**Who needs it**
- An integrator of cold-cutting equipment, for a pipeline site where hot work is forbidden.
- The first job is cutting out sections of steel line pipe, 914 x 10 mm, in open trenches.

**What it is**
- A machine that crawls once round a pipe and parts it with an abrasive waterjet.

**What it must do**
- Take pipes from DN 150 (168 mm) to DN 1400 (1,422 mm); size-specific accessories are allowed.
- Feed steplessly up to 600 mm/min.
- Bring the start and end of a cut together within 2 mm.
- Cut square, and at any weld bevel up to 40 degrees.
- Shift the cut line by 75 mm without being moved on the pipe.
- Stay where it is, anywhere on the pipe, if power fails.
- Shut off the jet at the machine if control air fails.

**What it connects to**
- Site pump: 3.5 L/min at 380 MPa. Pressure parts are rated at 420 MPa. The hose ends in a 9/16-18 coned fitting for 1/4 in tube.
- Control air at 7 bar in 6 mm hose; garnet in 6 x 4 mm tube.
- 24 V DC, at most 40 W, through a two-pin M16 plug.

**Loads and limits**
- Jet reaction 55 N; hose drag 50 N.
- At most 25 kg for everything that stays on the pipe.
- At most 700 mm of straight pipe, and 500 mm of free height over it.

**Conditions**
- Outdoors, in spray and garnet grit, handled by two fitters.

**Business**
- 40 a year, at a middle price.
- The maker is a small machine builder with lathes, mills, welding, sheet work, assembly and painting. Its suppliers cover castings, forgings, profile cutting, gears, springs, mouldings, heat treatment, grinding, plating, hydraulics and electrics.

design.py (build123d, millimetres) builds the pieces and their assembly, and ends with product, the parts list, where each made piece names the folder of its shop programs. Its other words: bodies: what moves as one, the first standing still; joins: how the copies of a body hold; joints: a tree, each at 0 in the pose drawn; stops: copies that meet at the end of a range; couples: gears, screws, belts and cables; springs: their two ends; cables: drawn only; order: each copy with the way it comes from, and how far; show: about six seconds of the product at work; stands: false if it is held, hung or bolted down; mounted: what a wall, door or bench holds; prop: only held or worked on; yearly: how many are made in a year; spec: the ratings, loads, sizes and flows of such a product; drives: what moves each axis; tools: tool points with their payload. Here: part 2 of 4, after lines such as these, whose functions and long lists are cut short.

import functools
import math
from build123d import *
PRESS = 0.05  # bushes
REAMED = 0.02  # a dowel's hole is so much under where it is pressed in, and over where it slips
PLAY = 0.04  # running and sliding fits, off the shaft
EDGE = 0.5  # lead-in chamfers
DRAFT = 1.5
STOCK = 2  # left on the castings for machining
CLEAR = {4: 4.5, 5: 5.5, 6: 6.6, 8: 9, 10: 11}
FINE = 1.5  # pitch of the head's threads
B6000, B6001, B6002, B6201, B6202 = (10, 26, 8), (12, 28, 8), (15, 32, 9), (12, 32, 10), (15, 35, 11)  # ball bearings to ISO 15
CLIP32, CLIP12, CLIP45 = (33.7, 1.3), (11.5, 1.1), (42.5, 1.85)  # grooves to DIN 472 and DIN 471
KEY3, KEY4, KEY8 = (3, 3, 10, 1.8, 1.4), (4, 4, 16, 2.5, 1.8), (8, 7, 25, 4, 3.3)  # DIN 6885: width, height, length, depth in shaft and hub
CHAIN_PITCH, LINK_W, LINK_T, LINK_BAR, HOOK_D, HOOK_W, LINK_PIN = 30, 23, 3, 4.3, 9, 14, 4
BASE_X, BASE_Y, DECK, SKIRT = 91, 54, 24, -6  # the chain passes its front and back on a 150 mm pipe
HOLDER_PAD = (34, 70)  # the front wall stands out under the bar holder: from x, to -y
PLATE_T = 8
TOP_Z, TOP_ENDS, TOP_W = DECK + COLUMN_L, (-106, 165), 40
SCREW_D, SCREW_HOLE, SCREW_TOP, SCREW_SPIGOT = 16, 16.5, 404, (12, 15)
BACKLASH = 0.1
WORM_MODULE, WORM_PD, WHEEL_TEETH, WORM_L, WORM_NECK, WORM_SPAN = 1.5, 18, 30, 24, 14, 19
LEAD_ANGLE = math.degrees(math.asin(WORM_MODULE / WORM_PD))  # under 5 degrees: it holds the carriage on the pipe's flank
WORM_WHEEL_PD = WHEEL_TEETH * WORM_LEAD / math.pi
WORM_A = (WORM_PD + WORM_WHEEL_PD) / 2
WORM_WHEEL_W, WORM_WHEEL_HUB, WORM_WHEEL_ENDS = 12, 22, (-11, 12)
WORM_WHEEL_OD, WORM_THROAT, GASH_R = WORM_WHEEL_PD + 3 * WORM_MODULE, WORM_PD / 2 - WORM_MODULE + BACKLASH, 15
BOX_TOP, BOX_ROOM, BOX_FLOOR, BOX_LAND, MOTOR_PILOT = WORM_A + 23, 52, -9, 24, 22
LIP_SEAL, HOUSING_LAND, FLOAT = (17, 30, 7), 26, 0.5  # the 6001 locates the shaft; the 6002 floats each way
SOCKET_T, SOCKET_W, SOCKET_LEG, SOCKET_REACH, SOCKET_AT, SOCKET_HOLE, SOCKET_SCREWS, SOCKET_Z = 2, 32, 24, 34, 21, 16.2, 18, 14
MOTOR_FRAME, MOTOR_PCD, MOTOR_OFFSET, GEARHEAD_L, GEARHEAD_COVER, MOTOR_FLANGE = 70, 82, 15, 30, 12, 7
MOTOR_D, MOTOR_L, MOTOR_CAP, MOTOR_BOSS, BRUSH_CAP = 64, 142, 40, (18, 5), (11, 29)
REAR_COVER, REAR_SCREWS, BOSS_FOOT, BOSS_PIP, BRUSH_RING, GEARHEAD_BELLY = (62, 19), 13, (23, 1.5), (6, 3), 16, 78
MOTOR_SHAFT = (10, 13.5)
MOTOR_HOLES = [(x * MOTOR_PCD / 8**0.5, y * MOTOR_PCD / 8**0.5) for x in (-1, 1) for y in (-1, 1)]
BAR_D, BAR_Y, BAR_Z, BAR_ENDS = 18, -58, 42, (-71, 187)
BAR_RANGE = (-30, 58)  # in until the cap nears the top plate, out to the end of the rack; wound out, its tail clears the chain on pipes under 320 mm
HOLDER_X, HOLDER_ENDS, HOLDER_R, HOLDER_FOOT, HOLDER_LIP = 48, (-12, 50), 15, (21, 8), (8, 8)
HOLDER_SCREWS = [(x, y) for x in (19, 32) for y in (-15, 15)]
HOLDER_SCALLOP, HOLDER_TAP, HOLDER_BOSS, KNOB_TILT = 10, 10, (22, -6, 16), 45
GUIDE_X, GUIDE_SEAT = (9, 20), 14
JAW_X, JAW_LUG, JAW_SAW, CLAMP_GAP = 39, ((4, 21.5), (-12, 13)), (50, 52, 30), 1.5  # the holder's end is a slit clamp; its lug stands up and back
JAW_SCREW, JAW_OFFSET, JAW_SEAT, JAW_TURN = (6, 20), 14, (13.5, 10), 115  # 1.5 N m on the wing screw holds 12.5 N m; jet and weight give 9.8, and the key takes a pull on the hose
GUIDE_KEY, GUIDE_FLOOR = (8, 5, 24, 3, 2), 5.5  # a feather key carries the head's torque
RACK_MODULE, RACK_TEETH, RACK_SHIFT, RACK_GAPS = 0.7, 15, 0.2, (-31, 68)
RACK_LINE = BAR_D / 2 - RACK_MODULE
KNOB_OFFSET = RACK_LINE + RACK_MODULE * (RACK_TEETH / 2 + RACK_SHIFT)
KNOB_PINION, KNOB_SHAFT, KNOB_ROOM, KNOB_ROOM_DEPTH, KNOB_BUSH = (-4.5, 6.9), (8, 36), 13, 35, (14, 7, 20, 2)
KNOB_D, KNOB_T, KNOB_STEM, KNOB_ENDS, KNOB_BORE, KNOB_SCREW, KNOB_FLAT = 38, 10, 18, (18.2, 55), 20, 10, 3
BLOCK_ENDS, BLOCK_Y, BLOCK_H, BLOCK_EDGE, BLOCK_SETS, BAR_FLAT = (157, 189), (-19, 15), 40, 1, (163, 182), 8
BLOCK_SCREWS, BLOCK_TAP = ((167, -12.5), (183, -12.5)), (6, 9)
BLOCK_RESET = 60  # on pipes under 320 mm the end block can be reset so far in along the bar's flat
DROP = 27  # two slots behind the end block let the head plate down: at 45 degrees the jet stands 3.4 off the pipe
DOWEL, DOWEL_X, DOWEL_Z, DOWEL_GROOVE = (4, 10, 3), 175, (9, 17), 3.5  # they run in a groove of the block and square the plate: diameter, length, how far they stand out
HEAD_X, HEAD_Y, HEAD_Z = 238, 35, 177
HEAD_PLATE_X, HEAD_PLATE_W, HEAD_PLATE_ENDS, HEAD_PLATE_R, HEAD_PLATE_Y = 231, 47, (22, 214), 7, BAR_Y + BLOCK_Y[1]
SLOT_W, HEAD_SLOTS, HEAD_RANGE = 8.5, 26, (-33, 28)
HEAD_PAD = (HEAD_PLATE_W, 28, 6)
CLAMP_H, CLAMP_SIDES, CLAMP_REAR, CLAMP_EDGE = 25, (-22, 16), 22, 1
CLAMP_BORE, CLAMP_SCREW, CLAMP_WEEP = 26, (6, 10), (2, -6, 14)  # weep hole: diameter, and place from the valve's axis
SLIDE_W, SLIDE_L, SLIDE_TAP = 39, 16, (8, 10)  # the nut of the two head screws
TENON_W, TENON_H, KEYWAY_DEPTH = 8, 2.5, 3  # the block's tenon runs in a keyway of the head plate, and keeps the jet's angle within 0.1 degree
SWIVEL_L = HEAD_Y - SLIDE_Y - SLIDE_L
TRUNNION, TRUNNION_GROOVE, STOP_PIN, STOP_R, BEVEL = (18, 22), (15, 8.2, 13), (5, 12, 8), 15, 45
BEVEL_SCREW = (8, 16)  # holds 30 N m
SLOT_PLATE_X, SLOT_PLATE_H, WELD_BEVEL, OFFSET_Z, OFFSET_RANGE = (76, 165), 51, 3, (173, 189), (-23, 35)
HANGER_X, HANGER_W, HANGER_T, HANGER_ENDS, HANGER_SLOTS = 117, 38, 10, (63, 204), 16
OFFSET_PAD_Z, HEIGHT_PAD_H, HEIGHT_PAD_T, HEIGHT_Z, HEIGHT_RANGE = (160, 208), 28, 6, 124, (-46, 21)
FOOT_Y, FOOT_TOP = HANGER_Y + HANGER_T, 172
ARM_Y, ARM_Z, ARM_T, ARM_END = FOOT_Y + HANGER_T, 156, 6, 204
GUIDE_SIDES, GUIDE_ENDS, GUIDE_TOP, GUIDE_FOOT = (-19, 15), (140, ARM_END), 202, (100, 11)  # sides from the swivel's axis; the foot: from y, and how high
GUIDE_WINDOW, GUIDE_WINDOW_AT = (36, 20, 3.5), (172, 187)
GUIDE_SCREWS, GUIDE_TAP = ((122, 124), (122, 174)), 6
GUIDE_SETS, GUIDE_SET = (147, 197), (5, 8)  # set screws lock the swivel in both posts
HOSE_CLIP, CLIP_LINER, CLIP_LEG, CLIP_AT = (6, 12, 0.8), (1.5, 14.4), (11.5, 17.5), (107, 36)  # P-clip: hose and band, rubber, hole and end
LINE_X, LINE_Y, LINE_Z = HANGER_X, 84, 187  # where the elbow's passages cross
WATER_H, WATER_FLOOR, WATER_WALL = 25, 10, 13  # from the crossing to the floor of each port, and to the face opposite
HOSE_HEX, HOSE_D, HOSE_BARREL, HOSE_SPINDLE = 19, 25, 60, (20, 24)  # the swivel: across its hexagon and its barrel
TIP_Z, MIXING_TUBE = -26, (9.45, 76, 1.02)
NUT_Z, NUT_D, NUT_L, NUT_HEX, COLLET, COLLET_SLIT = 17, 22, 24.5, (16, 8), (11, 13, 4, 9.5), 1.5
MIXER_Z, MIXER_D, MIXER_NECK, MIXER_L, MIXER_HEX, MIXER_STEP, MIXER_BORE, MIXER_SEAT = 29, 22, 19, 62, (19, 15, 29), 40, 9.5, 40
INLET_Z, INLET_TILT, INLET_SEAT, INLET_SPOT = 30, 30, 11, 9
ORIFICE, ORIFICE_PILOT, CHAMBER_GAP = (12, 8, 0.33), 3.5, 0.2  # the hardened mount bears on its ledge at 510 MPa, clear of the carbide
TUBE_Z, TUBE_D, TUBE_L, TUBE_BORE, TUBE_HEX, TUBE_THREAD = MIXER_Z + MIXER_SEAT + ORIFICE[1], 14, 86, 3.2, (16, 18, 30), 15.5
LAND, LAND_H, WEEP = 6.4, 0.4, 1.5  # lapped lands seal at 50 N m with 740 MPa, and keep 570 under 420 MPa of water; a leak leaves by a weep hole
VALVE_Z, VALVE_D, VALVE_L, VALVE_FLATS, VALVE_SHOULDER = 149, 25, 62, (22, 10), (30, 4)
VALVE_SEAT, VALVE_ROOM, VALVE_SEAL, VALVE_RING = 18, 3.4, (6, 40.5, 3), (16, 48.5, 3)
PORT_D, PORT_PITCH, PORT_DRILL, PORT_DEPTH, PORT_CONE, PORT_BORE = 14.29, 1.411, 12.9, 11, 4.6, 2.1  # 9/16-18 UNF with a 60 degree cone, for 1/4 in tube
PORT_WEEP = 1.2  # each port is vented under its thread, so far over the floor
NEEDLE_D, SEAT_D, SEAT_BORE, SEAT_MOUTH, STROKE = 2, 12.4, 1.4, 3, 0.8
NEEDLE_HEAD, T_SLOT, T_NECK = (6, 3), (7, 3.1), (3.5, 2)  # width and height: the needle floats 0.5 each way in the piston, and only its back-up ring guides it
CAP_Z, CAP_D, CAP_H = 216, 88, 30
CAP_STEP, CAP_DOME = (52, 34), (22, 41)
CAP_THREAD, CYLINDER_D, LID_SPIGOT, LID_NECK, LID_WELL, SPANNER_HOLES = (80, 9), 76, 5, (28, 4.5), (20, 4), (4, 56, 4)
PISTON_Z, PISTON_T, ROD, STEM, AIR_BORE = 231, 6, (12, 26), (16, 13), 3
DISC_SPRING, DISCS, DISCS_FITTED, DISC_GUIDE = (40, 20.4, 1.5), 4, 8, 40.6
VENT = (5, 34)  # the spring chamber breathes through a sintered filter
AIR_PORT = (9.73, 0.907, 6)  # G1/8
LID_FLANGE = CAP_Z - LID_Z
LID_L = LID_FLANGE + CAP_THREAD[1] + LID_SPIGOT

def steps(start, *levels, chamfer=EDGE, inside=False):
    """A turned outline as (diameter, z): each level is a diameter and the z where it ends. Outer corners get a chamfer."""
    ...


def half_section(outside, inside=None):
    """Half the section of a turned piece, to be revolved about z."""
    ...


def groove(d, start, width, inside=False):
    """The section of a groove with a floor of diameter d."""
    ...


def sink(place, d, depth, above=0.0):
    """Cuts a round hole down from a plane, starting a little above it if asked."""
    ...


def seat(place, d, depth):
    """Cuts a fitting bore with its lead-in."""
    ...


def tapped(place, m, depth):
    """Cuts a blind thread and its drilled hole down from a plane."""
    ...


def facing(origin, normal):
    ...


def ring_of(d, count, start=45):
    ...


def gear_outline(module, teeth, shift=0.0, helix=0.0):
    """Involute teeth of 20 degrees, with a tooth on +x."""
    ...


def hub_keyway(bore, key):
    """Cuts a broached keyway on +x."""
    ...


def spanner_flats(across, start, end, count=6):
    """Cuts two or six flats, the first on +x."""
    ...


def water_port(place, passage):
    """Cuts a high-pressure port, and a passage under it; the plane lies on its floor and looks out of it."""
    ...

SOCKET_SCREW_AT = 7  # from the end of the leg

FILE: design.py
def make_socket_bracket():
    """An angle: the leg with two screws lies on z = 0 and runs to -x, the leg with the socket stands at x = 0."""
    with BuildPart() as bracket:
        with BuildSketch(Plane.XZ) as side:
            Polygon((-SOCKET_LEG, 0), (0, 0), (0, SOCKET_REACH), (-SOCKET_T, SOCKET_REACH), (-SOCKET_T, SOCKET_T), (-SOCKET_LEG, SOCKET_T), align=None)
            fillet(side.vertices().sort_by_distance((0, 0))[0], 2 * SOCKET_T)
            fillet(side.vertices().sort_by_distance((-SOCKET_T, SOCKET_T))[0], SOCKET_T)
        extrude(amount=SOCKET_W / 2, both=True)
        with Locations(*[(SOCKET_SCREW_AT - SOCKET_LEG, side * SOCKET_SCREWS / 2) for side in (-1, 1)]):
            Hole(CLEAR[4] / 2)
        sink(facing((0, 0, SOCKET_AT), (1, 0, 0)), SOCKET_HOLE, SOCKET_T)
    return bracket.part


# ================================================================ cross bar, about its axis at the rack pinion
KNOB_WAY = Vector(0, -1, 0).rotate(Axis.X, -KNOB_TILT)
RACK_WAY = KNOB_WAY.rotate(Axis.X, 90)
KNOB_PLANE = Plane(RACK_WAY * KNOB_OFFSET, x_dir=-RACK_WAY, z_dir=KNOB_WAY)
HOLDER_SOLE = DECK - BAR_Z
LIP_Y = -HOLDER_PAD[1] - BAR_Y
JAW_PLANE = Plane(Vector((JAW_X + HOLDER_ENDS[1]) / 2, 0, 0) - RACK_WAY * JAW_OFFSET, x_dir=(1, 0, 0), z_dir=KNOB_WAY)
JAW_SAW_AT = Vector(JAW_SAW[1], 0, 0) - RACK_WAY * JAW_SAW[2]
JAW_SLIT_X = JAW_X - CLAMP_GAP / 2


@functools.cache
def holder_casting():
    """A sleeve on a foot, with a slanted boss for the knob, a rib for the clamp's lug, and a lip that hooks over the base's edge."""
    with BuildPart() as casting:
        with BuildSketch(Plane.YZ, mode=Mode.PRIVATE) as end:
            with Locations((0, HOLDER_SOLE - STOCK - 1)):
                Rectangle(2 * HOLDER_FOOT[0], HOLDER_FOOT[1] + STOCK + 1, align=(Align.CENTER, Align.MIN))
            Rectangle(2 * HOLDER_R, -HOLDER_SOLE, align=(Align.CENTER, Align.MAX))
            Circle(HOLDER_R)
        for length in HOLDER_ENDS:
            extrude(end.sketch, amount=length, taper=DRAFT)
        with BuildSketch(Plane.YZ, mode=Mode.PRIVATE) as lip:
            with Locations((-HOLDER_FOOT[0], HOLDER_SOLE - HOLDER_LIP[1])):
                Rectangle(HOLDER_FOOT[0] + LIP_Y + STOCK, HOLDER_LIP[1] + 2, align=(Align.MIN, Align.MIN))
        for length in (HOLDER_ENDS[0], HOLDER_LIP[0]):
            extrude(lip.sketch, amount=length, taper=DRAFT)
        with BuildSketch(Plane.YZ, mode=Mode.PRIVATE) as rib:
            with Locations(Rot(0, 0, KNOB_TILT) * Pos(*[low for low, _ in JAW_LUG])):
                Rectangle(*[high - low for low, high in JAW_LUG], align=(Align.MIN, Align.MIN))
        extrude(rib.sketch, amount=HOLDER_ENDS[1], taper=DRAFT)
        d, low, high = HOLDER_BOSS
        boss = half_section([(d, low), (d, high + STOCK - 0.5)], [(0, low - 1), (0, high + STOCK + 0.5)])
        revolve(KNOB_PLANE.location * boss, Axis(KNOB_PLANE.origin, KNOB_WAY))
    return casting.part


def make_bar_holder():
    with BuildPart() as holder:
        add(holder_casting())
        with Locations((0, LIP_Y, HOLDER_SOLE)):
            Box(200, 100, 20, align=(Align.CENTER, Align.MIN, Align.MAX), mode=Mode.SUBTRACT)
        with Locations((HOLDER_LIP[0], 0, HOLDER_SOLE)):
            Box(100, 100, 20, align=(Align.MIN, Align.CENTER, Align.MAX), mode=Mode.SUBTRACT)
        seat(facing((HOLDER_ENDS[1], 0, 0), (1, 0, 0)), BAR_D, 100)
        top = KNOB_PLANE.offset(HOLDER_BOSS[2])
        sink(top, HOLDER_BOSS[0] + 2, 0, above=10)
        seat(top, KNOB_BUSH[0], HOLDER_BOSS[2] - KNOB_BUSH[1] + 1)
        sink(top, KNOB_ROOM, KNOB_ROOM_DEPTH)
        for x, y in HOLDER_SCREWS:
            spot = facing((x, y, HOLDER_SOLE + HOLDER_FOOT[1] - 1), (0, 0, 1))
            sink(spot, HOLDER_SCALLOP, 0, above=30)
            sink(spot, CLEAR[5], 20)
        with Locations((JAW_SLIT_X, 0, GUIDE_SEAT)):
            Box(100, 100, 20, align=(Align.MAX, Align.CENTER, Align.MIN), mode=Mode.SUBTRACT)
        for x in GUIDE_X:
            sink(facing((x, 0, GUIDE_SEAT), (0, 0, 1)), CLEAR[4], GUIDE_SEAT)
        with Locations((JAW_SLIT_X, 0, 0)):  # the keyway runs out into the cross slit
            Box(100, GUIDE_KEY[0], BAR_D / 2 + GUIDE_KEY[4], align=(Align.MAX, Align.CENTER, Align.MIN), mode=Mode.SUBTRACT)
            Box(CLAMP_GAP, 100, 50, align=(Align.CENTER, Align.CENTER, Align.MIN), mode=Mode.SUBTRACT)
        sink(facing(JAW_SAW_AT, KNOB_WAY), JAW_SAW[0], CLAMP_GAP / 2, above=CLAMP_GAP / 2)
        sink(JAW_PLANE.offset(JAW_SEAT[1]), JAW_SEAT[0], 0, above=10)
        sink(JAW_PLANE, CLEAR[JAW_SCREW[0]], 0, above=JAW_SEAT[1])
        sink(JAW_PLANE, JAW_SCREW[0], -JAW_LUG[1][0])
    return holder.part


RACK_PITCH = math.pi * RACK_MODULE
GUIDE_MID = sum(GUIDE_X) / 2
GUIDE_HOLES_X = [x - GUIDE_MID for x in GUIDE_X]
BAR_FLAT_ENDS = (BLOCK_SETS[0] - 5 - BLOCK_RESET, BAR_ENDS[1])
BAR_OUTSIDE = steps(BAR_ENDS[0], (BAR_D - PLAY, BAR_ENDS[1]), chamfer=1)


def guide_key_plan():
    with BuildSketch(mode=Mode.PRIVATE) as plan:
        SlotOverall(GUIDE_KEY[2], GUIDE_KEY[0] - PLAY)
    return plan.sketch


def make_guide_key():
    """Drawn up into the holder's keyway by two screws; its ends stop the bar."""
    with BuildPart() as guide:
        extrude(guide_key_plan(), amount=GUIDE_KEY[1])
        with Locations(*[(x, 0) for x in GUIDE_HOLES_X]):
            Hole(4 / 2)
    return guide.part


def guide_slot_plan():
    with BuildSketch(mode=Mode.PRIVATE) as plan:
        with Locations((GUIDE_MID - sum(BAR_RANGE) / 2, 0)):
            SlotOverall(GUIDE_KEY[2] + BAR_RANGE[1] - BAR_RANGE[0], GUIDE_KEY[0])
    return plan.sketch


def make_cross_bar():
    """Along x, with a rack under its front, a keyway on top and a flat for the end block's screws."""
    slope = math.tan(math.radians(20))
    gap = [(side * (RACK_PITCH / 4 + BACKLASH / 2 + h * slope), h) for side, h in ((1, -1.25 * RACK_MODULE), (1, 1), (-1, 1), (-1, -1.25 * RACK_MODULE))]
    with BuildPart() as bar:
        revolve(Rot(0, 90, 0) * half_section(BAR_OUTSIDE), Axis.X)
        with BuildSketch(Plane(RACK_WAY * RACK_LINE, x_dir=(1, 0, 0), z_dir=Vector(1, 0, 0).cross(RACK_WAY))):
            with Locations(*[(k * RACK_PITCH, 0) for k in range(RACK_GAPS[0], RACK_GAPS[1] + 1)]):
                Polygon(*gap, align=None)
        extrude(amount=BAR_D, both=True, mode=Mode.SUBTRACT)
        extrude(Pos(0, 0, GUIDE_FLOOR) * guide_slot_plan(), amount=BAR_D, mode=Mode.SUBTRACT)
        with Locations((BAR_FLAT_ENDS[0], -BAR_FLAT, 0)):
            Box(50 + BLOCK_RESET, 10, BAR_D, align=(Align.MIN, Align.MAX, Align.CENTER), mode=Mode.SUBTRACT)
    return bar.part


KNOB_PINION_OD = RACK_MODULE * (RACK_TEETH + 2 + 2 * RACK_SHIFT)
KNOB_SHAFT_OUTSIDE = [(KNOB_PINION_OD, KNOB_PINION[0]), (KNOB_PINION_OD, KNOB_PINION[1]), (KNOB_SHAFT[0] - PLAY, KNOB_PINION[1]), (KNOB_SHAFT[0] - PLAY, KNOB_SHAFT[1] - EDGE), (KNOB_SHAFT[0] - PLAY - 2 * EDGE, KNOB_SHAFT[1])]
KNOB_FLAT_FROM = KNOB_ENDS[0] + KNOB_SCREW - 4


def make_rack_pinion():
    with BuildPart() as pinion:
        extrude(Pos(0, 0, KNOB_PINION[0]) * gear_outline(RACK_MODULE, RACK_TEETH, RACK_SHIFT), amount=KNOB_PINION[1] - KNOB_PINION[0])
        revolve(half_section(KNOB_SHAFT_OUTSIDE[2:]), Axis.Z)
        with Locations((KNOB_FLAT, 0, KNOB_FLAT_FROM)):
            Box(10, 10, 30, align=(Align.MIN, Align.CENTER, Align.MIN), mode=Mode.SUBTRACT)
    return pinion.part


KNOB_BUSH_OUTSIDE = steps(KNOB_BUSH[1] - HOLDER_BOSS[2], (KNOB_BUSH[0] + PRESS, 0), (KNOB_BUSH[2], KNOB_BUSH[3]), chamfer=0.4)


def make_pinion_bush():
    with BuildPart() as bush:
        revolve(half_section(KNOB_BUSH_OUTSIDE), Axis.Z)
        Hole(KNOB_SHAFT[0] / 2)
    return bush.part


KNOB_L = KNOB_ENDS[1] - KNOB_ENDS[0]
KNOB_OUTSIDE = steps(0, (KNOB_STEM, KNOB_L - KNOB_T), (KNOB_D, KNOB_L), chamfer=1)
FLUTES, FLUTE_D, FLUTE_DEPTH = 20, 4, 0.8
FLUTE_R = (KNOB_D + FLUTE_D) / 2 - FLUTE_DEPTH


def make_knob():
    with BuildPart() as knob:
        revolve(half_section(KNOB_OUTSIDE), Axis.Z)
        with PolarLocations(FLUTE_R, FLUTES):
            Hole(FLUTE_D / 2)
        sink(facing((0, 0, 0), (0, 0, -1)), KNOB_SHAFT[0], KNOB_BORE)
        sink(facing((KNOB_STEM / 2, 0, KNOB_SCREW), (1, 0, 0)), 4, KNOB_STEM / 2)
    return knob.part


BLOCK_X = sum(BLOCK_ENDS) / 2


def make_end_block():
    with BuildPart() as block:
        with Locations((0, sum(BLOCK_Y) / 2, 0)):
            Box(BLOCK_ENDS[1] - BLOCK_ENDS[0], BLOCK_Y[1] - BLOCK_Y[0], BLOCK_H)
        chamfer(block.edges().filter_by(Axis.X), BLOCK_EDGE)
        chamfer(block.faces().filter_by(Axis.X).edges(), BLOCK_EDGE)
        seat(facing((BLOCK_ENDS[0] - BLOCK_X, 0, 0), (-1, 0, 0)), BAR_D, 100)
        for x in BLOCK_SETS:
            sink(facing((x - BLOCK_X, BLOCK_Y[0], 0), (0, -1, 0)), 5, -BLOCK_Y[0])
        for x, z in BLOCK_SCREWS:
            tapped(facing((x - BLOCK_X, BLOCK_Y[1], z), (0, 1, 0)), *BLOCK_TAP)
        with Locations((DOWEL_X - BLOCK_X, BLOCK_Y[1], 0)):
            Box(DOWEL[0] + PLAY, 2 * DOWEL_GROOVE, 2 * BLOCK_H, mode=Mode.SUBTRACT)
    return block.part


# ================================================================ head plate and clamp, about the bevel axis
HEAD_PLATE_SLOTS = [(HOLDER_X + x - HEAD_PLATE_X, BAR_Z + z + DROP / 2 - HEAD_Z) for x, z in BLOCK_SCREWS]
HEAD_PLATE_DOWELS = [(HOLDER_X + DOWEL_X - HEAD_PLATE_X, BAR_Z + z - HEAD_Z) for z in DOWEL_Z]
KEYWAY_ENDS = (HEAD_RANGE[0] - CLAMP_H / 2 - 1, HEAD_PLATE_ENDS[1] - HEAD_Z + TENON_W / 2)


def drop_slots():
    width = CLEAR[BLOCK_TAP[0]]
    with BuildSketch(mode=Mode.PRIVATE) as slots:
        with Locations(*HEAD_PLATE_SLOTS):
            SlotCenterToCenter(DROP - (width - BLOCK_TAP[0]), width, rotation=90)
    return slots.sketch


def keyway_plan():
    with BuildSketch(mode=Mode.PRIVATE) as plan:
        with Locations((0, sum(KEYWAY_ENDS) / 2)):
            SlotCenterToCenter(KEYWAY_ENDS[1] - KEYWAY_ENDS[0], TENON_W, rotation=90)
    return plan.sketch


def make_head_plate():
    """Its back lies on z = 0; the keyway between its slots runs out at the top."""
    with BuildPart() as plate:
        with BuildSketch() as face:
            with Locations((0, sum(HEAD_PLATE_ENDS) / 2 - HEAD_Z)):
                Rectangle(HEAD_PLATE_W, HEAD_PLATE_ENDS[1] - HEAD_PLATE_ENDS[0])
            fillet(face.vertices(), HEAD_PLATE_R)
            with Locations(*[(side * HEAD_SLOTS / 2, sum(HEAD_RANGE) / 2) for side in (-1, 1)]):
                SlotCenterToCenter(HEAD_RANGE[1] - HEAD_RANGE[0] - (SLOT_W - 8), SLOT_W, rotation=90, mode=Mode.SUBTRACT)
        extrude(amount=PLATE_T)
        extrude(drop_slots(), amount=PLATE_T, mode=Mode.SUBTRACT)
        with Locations(*HEAD_PLATE_DOWELS):
            Hole((DOWEL[0] - REAMED) / 2)
        extrude(keyway_plan(), amount=KEYWAY_DEPTH, mode=Mode.SUBTRACT)
    return plate.part


def pad(width, low, high, thick, holes, hole=SLOT_W):
    """A plain plate with holes for two M8 screws."""
    with BuildPart() as plate:
        with BuildSketch():
            with Locations((0, (low + high) / 2)):
                RectangleRounded(width, high - low, 1)
        extrude(amount=thick)
        with Locations(*holes):
            Hole(hole / 2)
    return plate.part


HEAD_PAD_HOLES = [(side * HEAD_SLOTS / 2, 0) for side in (-1, 1)]


def make_head_pad():
    return pad(HEAD_PAD[0], -HEAD_PAD[1] / 2, HEAD_PAD[1] / 2, HEAD_PAD[2], HEAD_PAD_HOLES)


STOP_PIN_AT = Vector(-STOP_R, SLIDE_L, 0).rotate(Axis.Y, -BEVEL / 2)
STOP_SLOT = (STOP_PIN[0] + 0.1, STOP_PIN[1] - STOP_PIN[2] + 0.5)
SLIDE_X = HEAD_PLATE_X - HEAD_X
SLIDE_TAPS = [(SLIDE_X + x, 0, 0) for x, _ in HEAD_PAD_HOLES]


def tenon_plan():
    with BuildSketch(Plane.XZ, mode=Mode.PRIVATE) as plan:
        with Locations((SLIDE_X, 0)):
            Rectangle(TENON_W - PLAY, CLAMP_H)
    return plan.sketch


def make_slide_block():
    """The head screws draw it against the back of the head plate, where a tenon guides it. The clamp tilts on its trunnion."""
    with BuildPart() as block:
        with Locations((SLIDE_X, 0, 0)):
            Box(SLIDE_W, SLIDE_L, CLAMP_H, align=(Align.CENTER, Align.MIN, Align.CENTER))
        extrude(tenon_plan(), amount=TENON_H)
        with BuildSketch(Plane.XZ.offset(-SLIDE_L)):
            Circle((TRUNNION[0] - PLAY) / 2)
        extrude(amount=-TRUNNION[1])
        chamfer(block.edges().group_by(Axis.Y)[0] + block.edges().group_by(Axis.Y)[-1], EDGE)
        with BuildSketch(Plane.XZ.offset(-SLIDE_L - TRUNNION_GROOVE[2])):
            Circle(TRUNNION[0])
            Circle(TRUNNION_GROOVE[0] / 2, mode=Mode.SUBTRACT)
        extrude(amount=TRUNNION_GROOVE[1] / 2, both=True, mode=Mode.SUBTRACT)
        sink(facing(STOP_PIN_AT, (0, 1, 0)), STOP_PIN[0] - REAMED, STOP_PIN[2] + 1)
        for mouth in SLIDE_TAPS:
            tapped(facing(mouth, (0, -1, 0)), *SLIDE_TAP)
    return block.part


CLAMP_BACK = SWIVEL_L + CLAMP_REAR
CLAMP_WEEP_AT = (CLAMP_WEEP[1], SWIVEL_L + CLAMP_WEEP[2], -CLAMP_H / 2)
CLAMP_SETS = [(TRUNNION_GROOVE[2], BEVEL_SCREW[0]), (SWIVEL_L, CLAMP_SCREW[0])]


def clamp_plan():
    with BuildSketch(mode=Mode.PRIVATE) as plan:
        with Locations((CLAMP_SIDES[0], 0)):
            Rectangle(CLAMP_SIDES[1] - CLAMP_SIDES[0], CLAMP_BACK, align=Align.MIN)
        chamfer(plan.vertices(), CLAMP_EDGE)
    return plan.sketch


def stop_arc():
    with BuildSketch(Plane.XZ, mode=Mode.PRIVATE) as arc:
        SlotArc(Edge.make_circle(STOP_R, start_angle=180 - BEVEL / 2, end_angle=180 + BEVEL / 2), STOP_SLOT[0])
    return arc.sketch


def make_swivel():
    """The head's clamp: one block round the valve. The water gland is screwed into its back, on the bevel's axis, and presses the valve into the bore.

    To set a bevel, gland and bevel screw are slackened, and the block turns about the tube's end; an arc stops it both ways.
    """
    with BuildPart() as swivel:
        extrude(clamp_plan(), amount=CLAMP_H / 2, both=True)
        chamfer(swivel.faces().filter_by(Axis.Z).edges(), CLAMP_EDGE)
        seat(facing((0, SWIVEL_L, CLAMP_H / 2), (0, 0, 1)), CLAMP_BORE, CLAMP_H)
        seat(facing((0, 0, 0), (0, -1, 0)), TRUNNION[0], TRUNNION[1] + 1)
        extrude(stop_arc(), amount=-STOP_SLOT[1], mode=Mode.SUBTRACT)
        sink(facing((0, CLAMP_BACK, 0), (0, 1, 0)), PORT_D, CLAMP_REAR)
        sink(facing(CLAMP_WEEP_AT, (0, 0, -1)), CLAMP_WEEP[0], CLAMP_H / 2)
        for y, m in CLAMP_SETS:
            sink(facing((CLAMP_SIDES[0], y, 0), (-1, 0, 0)), m, -CLAMP_SIDES[0])
    return swivel.part


# ================================================================ slotted brackets, about the screws that hold them
OFFSET_MID = sum(OFFSET_Z) / 2
SLOT_PLATE_TOP = TOP_Z - OFFSET_MID
OFFSET_HOLES = [(0, z - OFFSET_MID) for z in OFFSET_Z]
HEIGHT_HOLES = [(side * HANGER_SLOTS / 2, 0) for side in (-1, 1)]


def make_slot_plate():
    """Welded under the front edge of the top plate: in a bevel at the front, and with a fillet behind."""
    with BuildPart() as plate:
        with BuildSketch():
            with Locations((sum(SLOT_PLATE_X) / 2 - HANGER_X, SLOT_PLATE_TOP - SLOT_PLATE_H / 2)):
                RectangleRounded(SLOT_PLATE_X[1] - SLOT_PLATE_X[0], SLOT_PLATE_H, 1)
            with Locations(*[(sum(OFFSET_RANGE) / 2, z) for _, z in OFFSET_HOLES]):
                SlotCenterToCenter(OFFSET_RANGE[1] - OFFSET_RANGE[0] - (SLOT_W - 8), SLOT_W, mode=Mode.SUBTRACT)
        extrude(amount=PLATE_T)
        with BuildSketch(Plane.YZ):
            with Locations((SLOT_PLATE_TOP, PLATE_T)):
                RegularPolygon(WELD_BEVEL, 4)
        extrude(amount=HANGER_X, both=True, mode=Mode.SUBTRACT)
    return plate.part


def make_offset_pad():
    return pad(HANGER_W, OFFSET_PAD_Z[0] - OFFSET_MID, OFFSET_PAD_Z[1] - OFFSET_MID, PLATE_T, OFFSET_HOLES)


def make_hanger():
    with BuildPart() as plate:
        with BuildSketch():
            with Locations((0, sum(HANGER_ENDS) / 2 - OFFSET_MID)):
                RectangleRounded(HANGER_W, HANGER_ENDS[1] - HANGER_ENDS[0], 1)
            with Locations(*[(x, HEIGHT_Z + sum(HEIGHT_RANGE) / 2 - OFFSET_MID) for x, _ in HEIGHT_HOLES]):
                SlotCenterToCenter(HEIGHT_RANGE[1] - HEIGHT_RANGE[0] - (SLOT_W - 8), SLOT_W, rotation=90, mode=Mode.SUBTRACT)
        extrude(amount=HANGER_T)
        with Locations(*OFFSET_HOLES):
            Hole(8 / 2)
    return plate.part


def make_height_pad():
    return pad(HANGER_W, -HEIGHT_PAD_H / 2, HEIGHT_PAD_H / 2, HEIGHT_PAD_T, HEIGHT_HOLES)


def make_arm_foot():
    """The upright of the angle bracket, and the nut of the height screws."""
    return pad(HANGER_W, -HEIGHT_PAD_H / 2, FOOT_TOP - HEIGHT_Z, HANGER_T, HEIGHT_HOLES, hole=8)


ARM_HOLES = [(x - HANGER_X, y - ARM_Y) for x, y in GUIDE_SCREWS]
ARM_TAP = (CLIP_AT[0] - HANGER_X, CLIP_AT[1] - ARM_Y)


def make_link_arm():
    """The level leg of the angle bracket, welded to the back of the foot with a fillet above and below."""
    with BuildPart() as arm:
        with BuildSketch() as plan:
            Rectangle(HANGER_W, ARM_END - ARM_Y, align=(Align.CENTER, Align.MIN))
            fillet(plan.vertices().group_by(Axis.Y)[-1], 2)
        extrude(amount=ARM_T)
        with Locations(*ARM_HOLES):
            Hole(CLEAR[GUIDE_TAP] / 2)
        with Locations(ARM_TAP):
            Hole(5 / 2)
    return arm.part


# ================================================================ water line, about the crossing in the elbow
GLAND_TIP = -(PORT_CONE - PORT_BORE - 0.6) / 2 * math.sqrt(3)  # where a tube's cone ends, from the port's floor
VALVE_FLOOR = CLAMP_REAR - PORT_DEPTH
COUNTERSINK = {6: 13.4}  # ISO 10642
GUIDE_SOLE = ARM_Z + ARM_T - LINE_Z
GUIDE_TAPS = [(x - LINE_X, y - LINE_Y, GUIDE_SOLE) for x, y in GUIDE_SCREWS]


def guide_side():
    """The side of the line guide: two posts and a bridge round a window, on a foot that reaches forward."""
    toe, front, back = (y - LINE_Y for y in (GUIDE_FOOT[0], *GUIDE_ENDS))
    instep, top = GUIDE_SOLE + GUIDE_FOOT[1], GUIDE_TOP - LINE_Z
    with BuildSketch(Plane.YZ, mode=Mode.PRIVATE) as side:
        Polygon((toe, GUIDE_SOLE), (back, GUIDE_SOLE), (back, top), (front, top), (front, instep), (toe, instep), align=None)
        with Locations((GUIDE_WINDOW_AT[0] - LINE_Y, GUIDE_WINDOW_AT[1] - LINE_Z)):
            RectangleRounded(*GUIDE_WINDOW, mode=Mode.SUBTRACT)
    return side.sketch


GUIDE_LOCKS = [(GUIDE_SIDES[0], y - LINE_Y, 0) for y in GUIDE_SETS]


def make_line_guide():
    """It holds the supply hose's swivel, whose barrel bears on a shoulder in the rear post and leads the hose's pull into the arm."""
    with BuildPart() as guide:
        for width in GUIDE_SIDES:
            extrude(guide_side(), amount=width)
        seat(facing((0, GUIDE_ENDS[0] - LINE_Y, 0), (0, -1, 0)), HOSE_D, HOSE_BARREL)
        sink(facing((0, GUIDE_ENDS[1] - LINE_Y, 0), (0, 1, 0)), HOSE_SPINDLE[0] + 1, HOSE_BARREL / 2)
        for mouth in GUIDE_TAPS:
            sink(facing(mouth, (0, 0, -1)), GUIDE_TAP, -GUIDE_SOLE)
        for mouth in GUIDE_LOCKS:
            sink(facing(mouth, (-1, 0, 0)), GUIDE_SET[0], -GUIDE_SIDES[0])
    return guide.part


WATER_WAYS = Vector(1, 0, 0), Vector(0, 1, 0)  # outlet and inlet
WATER_PORTS = [facing(way * WATER_FLOOR, way) for way in WATER_WAYS]
WATER_WEEPS = [way * (WATER_FLOOR + PORT_WEEP) + (0, 0, WATER_H / 2) for way in WATER_WAYS]
WATER_SIDE, WATER_PASSAGE = WATER_WALL + WATER_FLOOR + PORT_DEPTH, WATER_FLOOR + PORT_BORE / 2 + 0.1
WATER_WEEP_DEPTH = (WATER_H - PORT_DRILL) / 2 + 1


def elbow_plan():
    with BuildSketch(mode=Mode.PRIVATE) as plan:
        with Locations((-WATER_WALL, -WATER_WALL)):
            Rectangle(WATER_SIDE, WATER_SIDE, align=Align.MIN)
        heel, *corners = plan.vertices().sort_by_distance((0, 0))
        fillet(corners, 3)
        fillet(plan.vertices().sort_by_distance(heel)[0], WATER_WALL)
    return plan.sketch


def make_water_block():
    """The elbow on the swivel's nose. Both ports weep through its top, which nothing covers."""
    with BuildPart() as block:
        extrude(elbow_plan(), amount=WATER_H / 2, both=True)
        for port, weep in zip(WATER_PORTS, WATER_WEEPS):
            water_port(port, WATER_PASSAGE)
            sink(facing(weep, (0, 0, 1)), WEEP, WATER_WEEP_DEPTH)
    return block.part


# ================================================================ cutting head, each piece along z from its lower end
CAP_CEILING = PISTON_Z + PISTON_T + STROKE - CAP_Z
CAP_POCKET = PISTON_Z + PISTON_T + DISCS_FITTED - CAP_Z
CAP_OUTSIDE = steps(0, (CAP_D, CAP_H), CAP_STEP, CAP_DOME, chamfer=1)
CAP_BORES = steps(0, CAP_THREAD, (CYLINDER_D, CAP_CEILING), (DISC_GUIDE, CAP_POCKET), (STEM[0], CAP_DOME[1] - AIR_PORT[2]), inside=True)[1:-2] + [(STEM[0], CAP_DOME[1] - AIR_PORT[2])]
CAP_BORES[0] = (CAP_THREAD[0], 0)
CAP_RELIEF = (CAP_THREAD[0] + 0.4, CAP_THREAD[1] - 2.5, 2.5)


def make_actuator_cap():
    with BuildPart() as cap:
        revolve(half_section(CAP_OUTSIDE, CAP_BORES + [(AIR_PORT[0], CAP_BORES[-1][1]), (AIR_PORT[0], CAP_DOME[1])]), Axis.Z)
        revolve(groove(*CAP_RELIEF, inside=True), Axis.Z, mode=Mode.SUBTRACT)
        sink(facing((0, VENT[1], CAP_H), (0, 0, 1)), VENT[0], CAP_H - CAP_CEILING)
    return cap.part


LID_OUTSIDE = steps(0, (18, LID_FLANGE - LID_NECK[1]), (LID_NECK[0], LID_FLANGE), (CAP_THREAD[0], LID_FLANGE + CAP_THREAD[1]), (CYLINDER_D - 0.1, LID_L))
LID_INSIDE = steps(0, (ROD[0], LID_L - LID_WELL[1]), (LID_WELL[0], LID_L), inside=True)
LID_RELIEF = (15.7, LID_FLANGE - LID_NECK[1] - 2.5, 2.5)
LID_GROOVE = (CYLINDER_D - 4, LID_L - 4.3, 3.15)


def make_actuator_lid():
    with BuildPart() as lid:
        revolve(half_section(LID_OUTSIDE, LID_INSIDE), Axis.Z)
        for cut in (LID_RELIEF, LID_GROOVE):
            revolve(groove(*cut), Axis.Z, mode=Mode.SUBTRACT)
        for x, y in ring_of(SPANNER_HOLES[1], 2, 180):
            sink(facing((x, y, LID_FLANGE), (0, 0, -1)), SPANNER_HOLES[0], SPANNER_HOLES[2])
    return lid.part


PISTON_L = ROD[1] + PISTON_T + STEM[1]
PISTON_OUTSIDE = steps(0, (ROD[0] - PLAY, ROD[1]), (CYLINDER_D - 0.1, ROD[1] + PISTON_T), (STEM[0] - PLAY, PISTON_L), chamfer=0.4)
PISTON_GROOVES = [(ROD[0] - 3.2, ROD[1] - 11, 2.65), (CYLINDER_D - 4, ROD[1] + PISTON_T / 2 - 3.15 / 2, 3.15), (STEM[0] - 3.2, PISTON_L - 3.65, 2.65)]
AIR_HOLE_Z = ROD[1] - 2.5


def needle_slot(width):
    with BuildSketch(mode=Mode.PRIVATE) as plan:
        SlotCenterPoint((ROD[0] / 2, 0), (0, 0), width)
    return plan.sketch


def make_piston():
    """Air comes down its stem, and leaves under it by a cross hole. The needle's head hangs in a T-slot, open to +x; the lid's bore shuts it in."""
    with BuildPart() as piston:
        revolve(half_section(PISTON_OUTSIDE), Axis.Z)
        for cut in PISTON_GROOVES:
            revolve(groove(*cut), Axis.Z, mode=Mode.SUBTRACT)
        sink(facing((0, 0, PISTON_L), (0, 0, 1)), AIR_BORE, PISTON_L - AIR_HOLE_Z + AIR_BORE / 2 + 0.5)
        sink(facing((ROD[0], 0, AIR_HOLE_Z), (1, 0, 0)), AIR_BORE - 0.5, 2 * ROD[0])
        for (width, height), z in ((T_NECK, 0), (T_SLOT, T_NECK[1])):
            extrude(Pos(0, 0, z) * needle_slot(width), amount=height, mode=Mode.SUBTRACT)
    return piston.part


VALVE_COLLAR = [HEAD_Z - VALVE_Z + side * CLAMP_H / 2 for side in (-1, 1)]
VALVE_OUTSIDE = steps(0, (VALVE_D, VALVE_COLLAR[0]), (CLAMP_BORE - PLAY, VALVE_COLLAR[1]), (VALVE_SHOULDER[0], VALVE_COLLAR[1] + VALVE_SHOULDER[1]), (VALVE_D, VALVE_L))

VALVE_TAPS = (TUBE_D, 15.7), (18, 10.5)
SEAT_Z0 = TUBE_Z + TUBE_L
VALVE_WEEPS = (SEAT_Z0 - VALVE_Z, VALVE_RING[1] + VALVE_RING[2] / 2)
VALVE_PORT = facing((0, VALVE_FLOOR, HEAD_Z - VALVE_Z), (0, 1, 0))


def weep_hole(z, d, depth=None):
    """Cuts a hole from the back of a piece of diameter d, to its axis or to a depth."""
    sink(facing((0, d / 2, z), (0, 1, 0)), WEEP, depth or d / 2)


def make_valve_body():
    """It hangs in the clamp by its shoulder. The water tube's cone seats in its back, with 7 mm of plain passage to the bore."""
    with BuildPart() as body:
        revolve(half_section(VALVE_OUTSIDE), Axis.Z)
        below, above = facing((0, 0, 0), (0, 0, -1)), facing((0, 0, VALVE_L), (0, 0, 1))
        for end, (m, depth), floor in ((below, VALVE_TAPS[0], VALVE_SEAT), (above, VALVE_TAPS[1], VALVE_L - VALVE_RING[1])):
            sink(end, m, depth)
            sink(end, m - FINE, floor)
        seat(facing((0, 0, VALVE_RING[1]), (0, 0, 1)), VALVE_SEAL[0], VALVE_RING[1] - VALVE_SEAL[1])
        sink(above, VALVE_ROOM, VALVE_L)
        water_port(VALVE_PORT, VALVE_FLOOR)
        spanner_flats(VALVE_FLATS[0], 0, VALVE_FLATS[1], count=2)
        for z in VALVE_WEEPS:
            weep_hole(z, VALVE_D)
    return body.part


TUBE_NOSE = [(LAND, 0), (LAND + 2 * LAND_H, LAND_H)]
TUBE_OUTSIDE = TUBE_NOSE + steps(LAND_H, (TUBE_D, TUBE_HEX[1]), (18, TUBE_HEX[2]), (TUBE_D, TUBE_L - LAND_H), chamfer=1) + [(d, TUBE_L - z) for d, z in TUBE_NOSE[::-1]]


def make_nozzle_tube():
    """From gun-drilled bar, and honed: under its threads the bore bears 780 MPa (von Mises) at the rated 420, of a yield of 1000."""
    with BuildPart() as tube:
        revolve(half_section(TUBE_OUTSIDE), Axis.Z)
        Hole(TUBE_BORE / 2)
        spanner_flats(*TUBE_HEX)
    return tube.part


MIXER_OUTSIDE = steps(0, (16, MIXER_HEX[1]), (MIXER_D, MIXER_STEP), (MIXER_NECK, MIXER_L), chamfer=0.8)
MIXER_RELIEF = (13.6, MIXER_HEX[1] - 2.5, 2.5)
MIXER_TAP = (TUBE_D, 16)
MIXER_WEEP = MIXER_SEAT + ORIFICE[1]
INLET_WAY = Vector(0, -1, 0).rotate(Axis.X, -INLET_TILT)
INLET_PLANE = Plane(Vector(0, 0, INLET_Z) + INLET_WAY * INLET_SEAT, x_dir=(1, 0, 0), z_dir=INLET_WAY)


def make_mixing_body():
    with BuildPart() as body:
        revolve(half_section(MIXER_OUTSIDE), Axis.Z)
        revolve(groove(*MIXER_RELIEF), Axis.Z, mode=Mode.SUBTRACT)
        above = facing((0, 0, MIXER_L), (0, 0, 1))
        sink(above, *MIXER_TAP)
        sink(above, MIXER_TAP[0] - FINE, MIXER_L - MIXER_SEAT - ORIFICE_PILOT)
        sink(above, ORIFICE[0], MIXER_L - MIXER_SEAT)
        Hole(MIXER_BORE / 2)
        spanner_flats(*MIXER_HEX)
        sink(INLET_PLANE, INLET_SPOT, 0, above=10)
        sink(INLET_PLANE, 6, INLET_SEAT - 1.5)
        weep_hole(MIXER_WEEP, MIXER_NECK)
    return body.part


INLET_THREAD, INLET_PITCH, INLET_BORE, INLET_RELIEF = 4, 0.75, 2.8, (4.9, -1.3, 1.3)
INLET_OUTSIDE = steps(-7, (4, -INLET_THREAD), (6, 0), (8, 6), (4.4, 14), chamfer=0.3)


def make_abrasive_inlet():
    """Its nose locks the mixing chamber; a 6 x 4 tube is pushed over its spigot. It is under suction, and its short thread holds only that tube."""
    with BuildPart() as inlet:
        revolve(half_section(INLET_OUTSIDE), Axis.Z)
        revolve(groove(*INLET_RELIEF), Axis.Z, mode=Mode.SUBTRACT)
        Hole(INLET_BORE / 2)
    return inlet.part


COLLET_OUTSIDE = [(COLLET[0], 0), (COLLET[1], COLLET[2]), (COLLET[1], COLLET[3])]


def make_collet():
    with BuildPart() as collet:
        revolve(half_section(COLLET_OUTSIDE), Axis.Z)
        Hole(MIXING_TUBE[0] / 2)
        Box(COLLET[1], COLLET_SLIT, 4 * COLLET[3], align=(Align.MIN, Align.CENTER, Align.CENTER), mode=Mode.SUBTRACT)
    return collet.part


COLLET_Z = MIXER_Z - COLLET[3]
NUT_CONE = [(COLLET[0], 0), (COLLET[0], COLLET_Z - NUT_Z), (COLLET[1], COLLET_Z - NUT_Z + COLLET[2])]
NUT_OUTSIDE = steps(0, (18, NUT_HEX[1]), (NUT_D, NUT_L))
NUT_TAP = (16, 15.7)


def make_nozzle_nut():
    """Its barrel is knurled."""
    with BuildPart() as nut:
        revolve(half_section(NUT_OUTSIDE), Axis.Z)
        revolve(half_section(NUT_CONE), Axis.Z, mode=Mode.SUBTRACT)
        above = facing((0, 0, NUT_L), (0, 0, 1))
        sink(above, *NUT_TAP)
        sink(above, NUT_TAP[0] - FINE, NUT_L - NUT_CONE[-1][1])
        spanner_flats(NUT_HEX[0], 0, NUT_HEX[1])
    return nut.part


# ================================================================ bought parts
UP = (Align.CENTER, Align.CENTER, Align.MIN)
CAP_HEADS = {4: (7, 3), 5: (8.5, 4), 6: (10, 5), 8: (13, 6), 10: (16, 8)}  # ISO 4762: head and key


def screw(m, length, head, key=0.0, top=0.0):
    """A screw with the head's outline given, and a hexagon socket."""
    with BuildPart() as part:
        revolve(half_section([(m - 1, -length), (m, 0.5 - length), *head]), Axis.Z)
        if key:
            with BuildSketch(Plane.XY.offset(top)):
                RegularPolygon(key / 2, 6, major_radius=False)
            extrude(amount=-0.6 * key, mode=Mode.SUBTRACT)
    return part.part


def cap_screw(m, length):
    head, key = CAP_HEADS[m]
    return screw(m, length, [(m, 0), (head, 0), (head, 0.9 * m), (head - 0.2 * m, m)], key, m)


def button_screw(length):
    return screw(6, length, [(6, 0), (10.5, 0), (10.5, 0.5), (9.5, 1.3), (4.8, 3.3)], 4, 3.3)


def pan_screw(m, length):
    head, high = {4: (8, 3.1), 5: (9.5, 3.7)}[m]
    with BuildPart() as part:
        add(screw(m, length, [(m, 0), (head, 0), (head, 0.45 * high), (0.6 * head, high)]))
        with Locations((0, 0, high)):
            for turn in (0, 90):
                Box(m, 0.2 * m, high, rotation=(0, 0, turn), mode=Mode.SUBTRACT)
    return part.part


def flat_screw(m, length):
    return screw(m, length, [(m, (m - COUNTERSINK[m]) / 2), (COUNTERSINK[m], 0)], m - 2, 0)


def set_screw(m, length):
    return screw(m, length, [(m, 0)], m / 2, 0)


def ring(bore, outside, width):
    with BuildPart() as part:
        Cylinder(outside / 2, width, align=UP)
        Hole(bore / 2)
    return part.part


def race(bore, outside, width):
    with BuildPart() as part:
        add(ring(bore, outside, width))
        chamfer(part.edges().filter_by(GeomType.CIRCLE), 0.3)
    return part.part


def inner_ring(size):
    return race(size[0], size[0] + 0.32 * (size[1] - size[0]), size[2])


def outer_ring(size):
    return race(size[0] + 0.35 * (size[1] - size[0]), size[1], size[2])


def o_ring(bore, cord):
    with BuildPart() as part:
        Torus((bore + cord) / 2, cord / 2)
    return part.part


def key(size):
    with BuildPart() as part:
        with BuildSketch():
            SlotOverall(size[2], size[0])
        extrude(amount=size[1])
    return part.part


def shaft_clip(d, thick, back, lug, gap):
    """DIN 471, sprung into its groove."""
    with BuildPart() as part:
        with BuildSketch():
            with Locations((0, 0.2 * back)):
                Circle(d / 2 + 0.8 * back)
            with Locations((0, -0.3 * d)):
                Rectangle(2.9 * gap, d / 2 + lug, align=(Align.CENTER, Align.MAX))
            Circle(d / 2 + lug, mode=Mode.INTERSECT)
            Circle(d / 2, mode=Mode.SUBTRACT)
            Rectangle(gap, d + lug, align=(Align.CENTER, Align.MAX), mode=Mode.SUBTRACT)
        extrude(amount=thick)
    return part.part


def bore_clip(d=CLIP32[0], thick=1.2, back=3.2, lug=5.4, gap=6.6):
    """DIN 472, sprung into its groove."""
    with BuildPart() as part:
        with BuildSketch():
            Circle(d / 2)
            with Locations((0, -0.2 * back)):
                Circle(d / 2 - 0.8 * back, mode=Mode.SUBTRACT)
            with Locations((0, -d / 2)):
                Rectangle(2.5 * gap, 2 * lug)
            Circle(d / 2, mode=Mode.INTERSECT)
            Rectangle(gap, d, align=(Align.CENTER, Align.MAX), mode=Mode.SUBTRACT)
        extrude(amount=thick)
    return part.part


def make_dome_nut():
    with BuildPart() as nut:
        with BuildSketch():
            RegularPolygon(9, 6, major_radius=False)
        extrude(amount=9.6)
        Cylinder(8.55, 15.45, align=UP)
        with Locations((0, 0, 15.45)):
            Sphere(8.55)
        Cylinder(6, 14.4, align=UP, mode=Mode.SUBTRACT)
    return nut.part


def make_wing_nut(span=73, high=37.5, boss=29, nose=23, deep=17, wing=6.4):
    with BuildPart() as nut:
        for side in (-1, 1):
            with BuildSketch(Plane.XZ):
                with Locations((side * (span / 2 - 0.3 * high), 0.7 * high)):
                    Circle(0.3 * high)
                with Locations((side * nose * 0.38, 0.5 * deep)):
                    Circle(0.36 * deep)
                make_hull()
            extrude(amount=wing / 2, both=True)
        fillet(nut.edges().group_by(Axis.Y)[0] + nut.edges().group_by(Axis.Y)[-1], 0.3 * wing)
        Cone(boss / 2, nose / 2, deep, align=UP)
        Cylinder(SCREW_D / 2, 3 * high, mode=Mode.SUBTRACT)
    return nut.part


def make_wing_screw(span=33, high=17, boss=8, wing=3.3):
    lobe = 0.165 * span
    with BuildPart() as part:
        add(screw(*JAW_SCREW, [(JAW_SCREW[0], 0), (13, 0), (11, boss)]))
        for side in (-1, 1):
            with BuildSketch(Plane.XZ):
                with Locations((side * (span / 2 - lobe), high - lobe)):
                    Circle(lobe)
                with Locations((side * 2.75, 0.55 * boss)):
                    Rectangle(2.75, 0.7 * boss)
                make_hull()
            extrude(amount=wing / 2, both=True)
    return part.part


def make_worm_wheel():
    """Throated, so that it bears on the worm along lines: 190 MPa at the 35 N m limit."""
    cutter, rim, side = Axis((WORM_WHEEL_PD / 2 + GASH_R, 0, 0), (0, 1, 0)), WORM_WHEEL_OD, WORM_WHEEL_W / 2
    with BuildSketch(mode=Mode.PRIVATE) as gap:
        with Locations((WORM_WHEEL_PD / 2, 0)):
            Rectangle(4 * WORM_MODULE, 2.9 * WORM_MODULE)
        add(gear_outline(WORM_MODULE, WHEEL_TEETH, helix=LEAD_ANGLE), rotation=180 / WHEEL_TEETH, mode=Mode.SUBTRACT)
    with BuildPart(mode=Mode.PRIVATE) as gash:
        revolve(gap.sketch.rotate(cutter, -45), cutter, 90)
    outside = steps(WORM_WHEEL_ENDS[0], (17, WORM_WHEEL_ENDS[0] + 0.5), (WORM_WHEEL_HUB, -side), (rim, side), (WORM_WHEEL_HUB, WORM_WHEEL_ENDS[1]), chamfer=0)
    with BuildPart() as wheel:
        revolve(half_section(outside, steps(WORM_WHEEL_ENDS[0], (B6001[0] + 0.02, WORM_WHEEL_ENDS[1]), chamfer=0.3, inside=True)), Axis.Z)
        Torus(WORM_A, WORM_THROAT, mode=Mode.SUBTRACT)
        with PolarLocations(0, WHEEL_TEETH, start_angle=180 / WHEEL_TEETH):
            add(gash.part.rotate(Axis.X, -LEAD_ANGLE), mode=Mode.SUBTRACT)
        hub_keyway(B6001[0], KEY4)
    return wheel.part


def make_spring_pin(d=4, length=30):
    with BuildPart() as pin:
        revolve(half_section(steps(-length, (d, 0), chamfer=0.4), [(0.6 * d, -length), (0.6 * d, 0)]), Axis.Z)
        Box(0.48, d, 3 * length, align=(Align.CENTER, Align.MAX, Align.CENTER), mode=Mode.SUBTRACT)
    return pin.part


def dowel_pin(d, length):
    with BuildPart() as pin:
        revolve(half_section(steps(0, (d, length), chamfer=d / 10)), Axis.Z)
    return pin.part


CLIP_AXIS, CLIP_TOP = HOSE_CLIP[0] / 2 + CLIP_LINER[0] + HOSE_CLIP[2], 2 * HOSE_CLIP[2] + 0.2


def make_hose_clip():
    """It lies on z = 0, and the hose runs along y."""
    _, width, thick = HOSE_CLIP
    loop, bend, upper = CLIP_AXIS - thick / 2, 1.5 + thick / 2, CLIP_TOP - thick / 2
    fall = math.degrees(math.asin((CLIP_AXIS - upper - bend) / (loop + bend)))
    knee = (loop + bend) * math.cos(math.radians(fall))
    with BuildPart() as band:
        with BuildLine(Plane.XZ) as path:
            Line((CLIP_LEG[1], thick / 2), (0, thick / 2))
            CenterArc((0, CLIP_AXIS), loop, -90, -270 - fall)
            CenterArc((knee, upper + bend), bend, 180 - fall, 90 + fall)
            Line((knee, upper), (CLIP_LEG[1], upper))
        with BuildSketch(Plane((CLIP_LEG[1], 0, thick / 2), x_dir=(0, 1, 0), z_dir=(-1, 0, 0))):
            Rectangle(width, thick)
        sweep(path=path.line)
        with Locations((CLIP_LEG[0], 0)):
            Hole(5.3 / 2)
        fillet(band.edges().filter_by(Axis.Z).group_by(Axis.X)[-1], 0.4 * width)
    return band.part


def make_hose_clip_liner():
    """A rubber channel that grips the band's edges."""
    _, width, thick = HOSE_CLIP
    with BuildPart() as liner:
        with BuildSketch(Plane.YZ) as channel:
            with Locations((0, CLIP_LINER[0] / 2)):
                Rectangle(CLIP_LINER[1], CLIP_LINER[0] + 2 * thick)
            with Locations((0, thick / 2)):
                Rectangle(width + 0.1, thick + 0.1, mode=Mode.SUBTRACT)
            Rectangle(width - 4, 2 * thick, align=(Align.CENTER, Align.MAX), mode=Mode.SUBTRACT)
        extrude(amount=4)
        revolve(channel.sketch, Axis((0, 0, CLIP_AXIS), (0, 1, 0)), 275)
        split(bisect_by=Plane.XY)
    return liner.part


def make_lip_seal():
    d, outside, width = LIP_SEAL
    case = [(0.93, 0), (1, 0.1), (1, 0.9), (0.93, 1), (0.76, 1), (0.72, 0.95), (0.72, 0.28)]
    lip = [(0.3, 0.28), (0.25, 0.42), (0.36, 0.6), (0.36, 0.88), (0.3, 0.95), (0.23, 0.95), (0, 0.72), (0.2, 0.28), (0.22, 0)]
    with BuildPart() as seal:
        with BuildSketch(Plane.XZ):
            Polygon(*[((d + a * (outside - d)) / 2, b * width) for a, b in case], *[(d / 2 + a * width, b * width) for a, b in lip], align=None)
        revolve(axis=Axis.Z)
    return seal.part


def make_air_fitting():
    with BuildPart() as body:
        revolve(half_section(steps(-AIR_PORT[2], (AIR_PORT[0], 0), (11.8, 13))), Axis.Z)
        with BuildSketch():
            RegularPolygon(13 / 2, 6, major_radius=False)
        extrude(amount=5)
        revolve(half_section(steps(-AIR_PORT[2], (4.5, 0), (6.2, 7.5), (9.4, 10.5), (8, 13), chamfer=0)), Axis.Z, mode=Mode.SUBTRACT)
    return body.part


def make_air_fitting_collar():
    with BuildPart() as collar:
        revolve(half_section(steps(7.5, (9.4, 10.5), (8, 14), (10, 15.5), chamfer=0.3)), Axis.Z)
        Hole(6.2 / 2)
    return collar.part


SOCKET_PINS, SOCKET_BACK = ring_of(7.6, 2, 180), 12
SOCKET_INSERT = steps(-7.5, (13.2, -5), (14.4, -2), (13.2, 1), chamfer=0)


def make_socket_shell():
    with BuildPart() as shell:
        revolve(half_section(steps(-7.5, (16, -2.5), (19, 0), (16, 11.5), chamfer=0), SOCKET_INSERT + [(13.2, 11.5)]), Axis.Z)
    return shell.part


def make_socket_insert():
    with BuildPart() as insert:
        revolve(half_section(SOCKET_INSERT), Axis.Z)
        with Locations(*SOCKET_PINS):
            Hole(1)
    return insert.part


def make_socket_pins():
    with BuildPart() as pins:
        with Locations(*[(x, y, -SOCKET_BACK) for x, y in SOCKET_PINS]):
            Cylinder(1, 21.5, align=UP)
    return pins.part


BOOT_END, BOOT_NECK = -34, 5.6


def make_socket_boot():
    """Shrunk over the shell's back: it seals the soldered pins and grips both leads."""
    inside = [(BOOT_NECK, BOOT_END), (BOOT_NECK, BOOT_END + 6), (16.04, -SOCKET_BACK - 2), (16.04, -2.5)]
    with BuildPart() as boot:
        revolve(half_section([(d + 2.4, z) for d, z in inside], inside), Axis.Z)
    return boot.part


def make_socket_nut():
    with BuildPart() as nut:
        with BuildSketch(Plane.XY.offset(SOCKET_T)):
            RegularPolygon(9, 6, major_radius=False)
            Circle(8.04, mode=Mode.SUBTRACT)
        extrude(amount=2)
    return nut.part


MOTOR_LEAD = (0, -23)


def motor_square(low, high, belly=MOTOR_D, inset=0.0):
    with BuildPart(mode=Mode.PRIVATE) as square:
        with BuildSketch(Plane.XY.offset(low)):
            Circle(belly / 2 - inset)
            Rectangle(2 * belly, MOTOR_FRAME - 2 * inset, mode=Mode.INTERSECT)
            RectangleRounded(MOTOR_FRAME - 2 * inset, MOTOR_FRAME - 2 * inset, 5 - inset)
            with Locations(*MOTOR_HOLES):
                Circle(CLEAR[5] / 2, mode=Mode.SUBTRACT)
        extrude(amount=high - low)
    return square.part


def make_motor():
    """The can with its flange, a band with two ringed brush caps, and a screwed rear cover with its bearing boss; the gearhead's face is z = 0."""
    flange, tail = -GEARHEAD_L - MOTOR_FLANGE, -MOTOR_L - MOTOR_BOSS[1]
    with BuildPart() as motor:
        revolve(half_section(steps(-MOTOR_L, (REAR_COVER[0], REAR_COVER[1] - MOTOR_L), (MOTOR_D, flange), chamfer=0)), Axis.Z)
        fillet(motor.edges().sort_by(Axis.Z)[0], 3)
        revolve(groove(MOTOR_D - 1.2, MOTOR_CAP - MOTOR_L, 2), Axis.Z, mode=Mode.SUBTRACT)
        revolve(half_section(steps(tail, (MOTOR_BOSS[0], -MOTOR_L - BOSS_FOOT[1]), (BOSS_FOOT[0], flange), chamfer=1)), Axis.Z)
        revolve(half_section(*[[(d, tail), (d, tail + 1)] for d in BOSS_PIP]), Axis.Z, mode=Mode.SUBTRACT)
        add(motor_square(flange, -GEARHEAD_L))
        with Locations((0, 0, BRUSH_CAP[1] - MOTOR_L)):
            Cylinder(BRUSH_RING / 2, MOTOR_D + 3, rotation=(0, 90, 0))
            Cylinder(BRUSH_CAP[0] / 2, MOTOR_D + 6, rotation=(0, 90, 0))
            with Locations((-MOTOR_D / 2 - 3, 0, 0), (MOTOR_D / 2 + 3, 0, 0)):
                Box(2, BRUSH_CAP[0], 1.5, mode=Mode.SUBTRACT)
        for x, y in ring_of(REAR_COVER[0] - 1, 4):
            head = facing((x, y, REAR_SCREWS - MOTOR_L), (x, y, 0))
            with Locations(head):
                Cone(3, 2.2, 2, align=UP)
            with Locations(head.offset(2)):
                Box(6, 0.8, 1.6, mode=Mode.SUBTRACT)
        with Locations((*MOTOR_LEAD, -MOTOR_L)):
            Cylinder(4.5, 3)
    return motor.part


def shaft_in_gearhead(play):
    """The output shaft, with the collar that its bearings hold."""
    with BuildPart(mode=Mode.PRIVATE) as shaft:
        revolve(half_section(steps(-10 - play, (14 + play, play - 4), (MOTOR_SHAFT[0] + play, MOTOR_SHAFT[1]), chamfer=0)), Axis.Z)
    return shaft.part


def make_gearhead():
    """A case and its back cover, with a seam between them; the round gear room bulges from both sides."""
    seam = GEARHEAD_COVER - GEARHEAD_L
    with BuildPart() as gearhead:
        for low, high, inset in ((-GEARHEAD_L, seam, 0), (seam, seam + 0.6, EDGE), (seam + 0.6, 0, 0)):
            add(motor_square(low, high, GEARHEAD_BELLY, inset))
        with Locations((0, MOTOR_OFFSET)):
            Cylinder((MOTOR_PILOT - PLAY) / 2, 2, align=UP)
        with Locations((0, MOTOR_OFFSET)):
            add(shaft_in_gearhead(0.1), mode=Mode.SUBTRACT)
    return gearhead.part


def make_motor_shaft():
    """With its key, on +x."""
    with BuildPart() as shaft:
        add(shaft_in_gearhead(0))
        with Locations((0, 0, 3)):
            Box(MOTOR_SHAFT[0] / 2 + KEY3[1] - KEY3[3], KEY3[0], KEY3[2], align=(Align.MIN, Align.CENTER, Align.MIN))
    return shaft.part


def hook_link(pitch):
    """One link of steel detachable chain, from its end bar at y = 0 to the hook at y = pitch."""
    end = pitch - LINK_PIN / 2 - 0.6
    with BuildPart() as link:
        Cylinder(LINK_PIN / 2, LINK_W, rotation=(0, 90, 0))
        with BuildSketch(Plane.XY.offset(-LINK_T / 2)):
            Polygon((LINK_W / 2, 0), (LINK_W / 2 - 1, end), (LINK_W / 2 - 1 - LINK_BAR, end), (LINK_W / 2 - LINK_BAR, 0), align=None)
            mirror(about=Plane.YZ)
        extrude(amount=LINK_T)
        with BuildSketch(Plane.YZ):
            with Locations((pitch, 0)):
                Circle(HOOK_D / 2)
                Circle(LINK_PIN / 2 - 0.05, mode=Mode.SUBTRACT)
                Rectangle(HOOK_D, 2, rotation=-120, align=(Align.MIN, Align.CENTER), mode=Mode.SUBTRACT)
        extrude(amount=HOOK_W / 2, both=True)
    return link.part.solid()


def chain_of(pins, closed=True):
    """Links hooked from pin to pin, in the plane x = 0."""
    pairs = list(zip(pins, pins[1:] + pins[:1] * closed))
    link = hook_link(sum((b - a).length for a, b in pairs) / len(pairs))
    return Part(Compound([link.moved(Location(a, (math.degrees(math.atan2(b.Z - a.Z, b.Y - a.Y)), 0, 0))) for a, b in pairs]).wrapped)


def round_x(radius, angle):
    """A point at an angle from straight up, toward -y."""
    return Vector(0, 0, radius).rotate(Axis.X, angle)
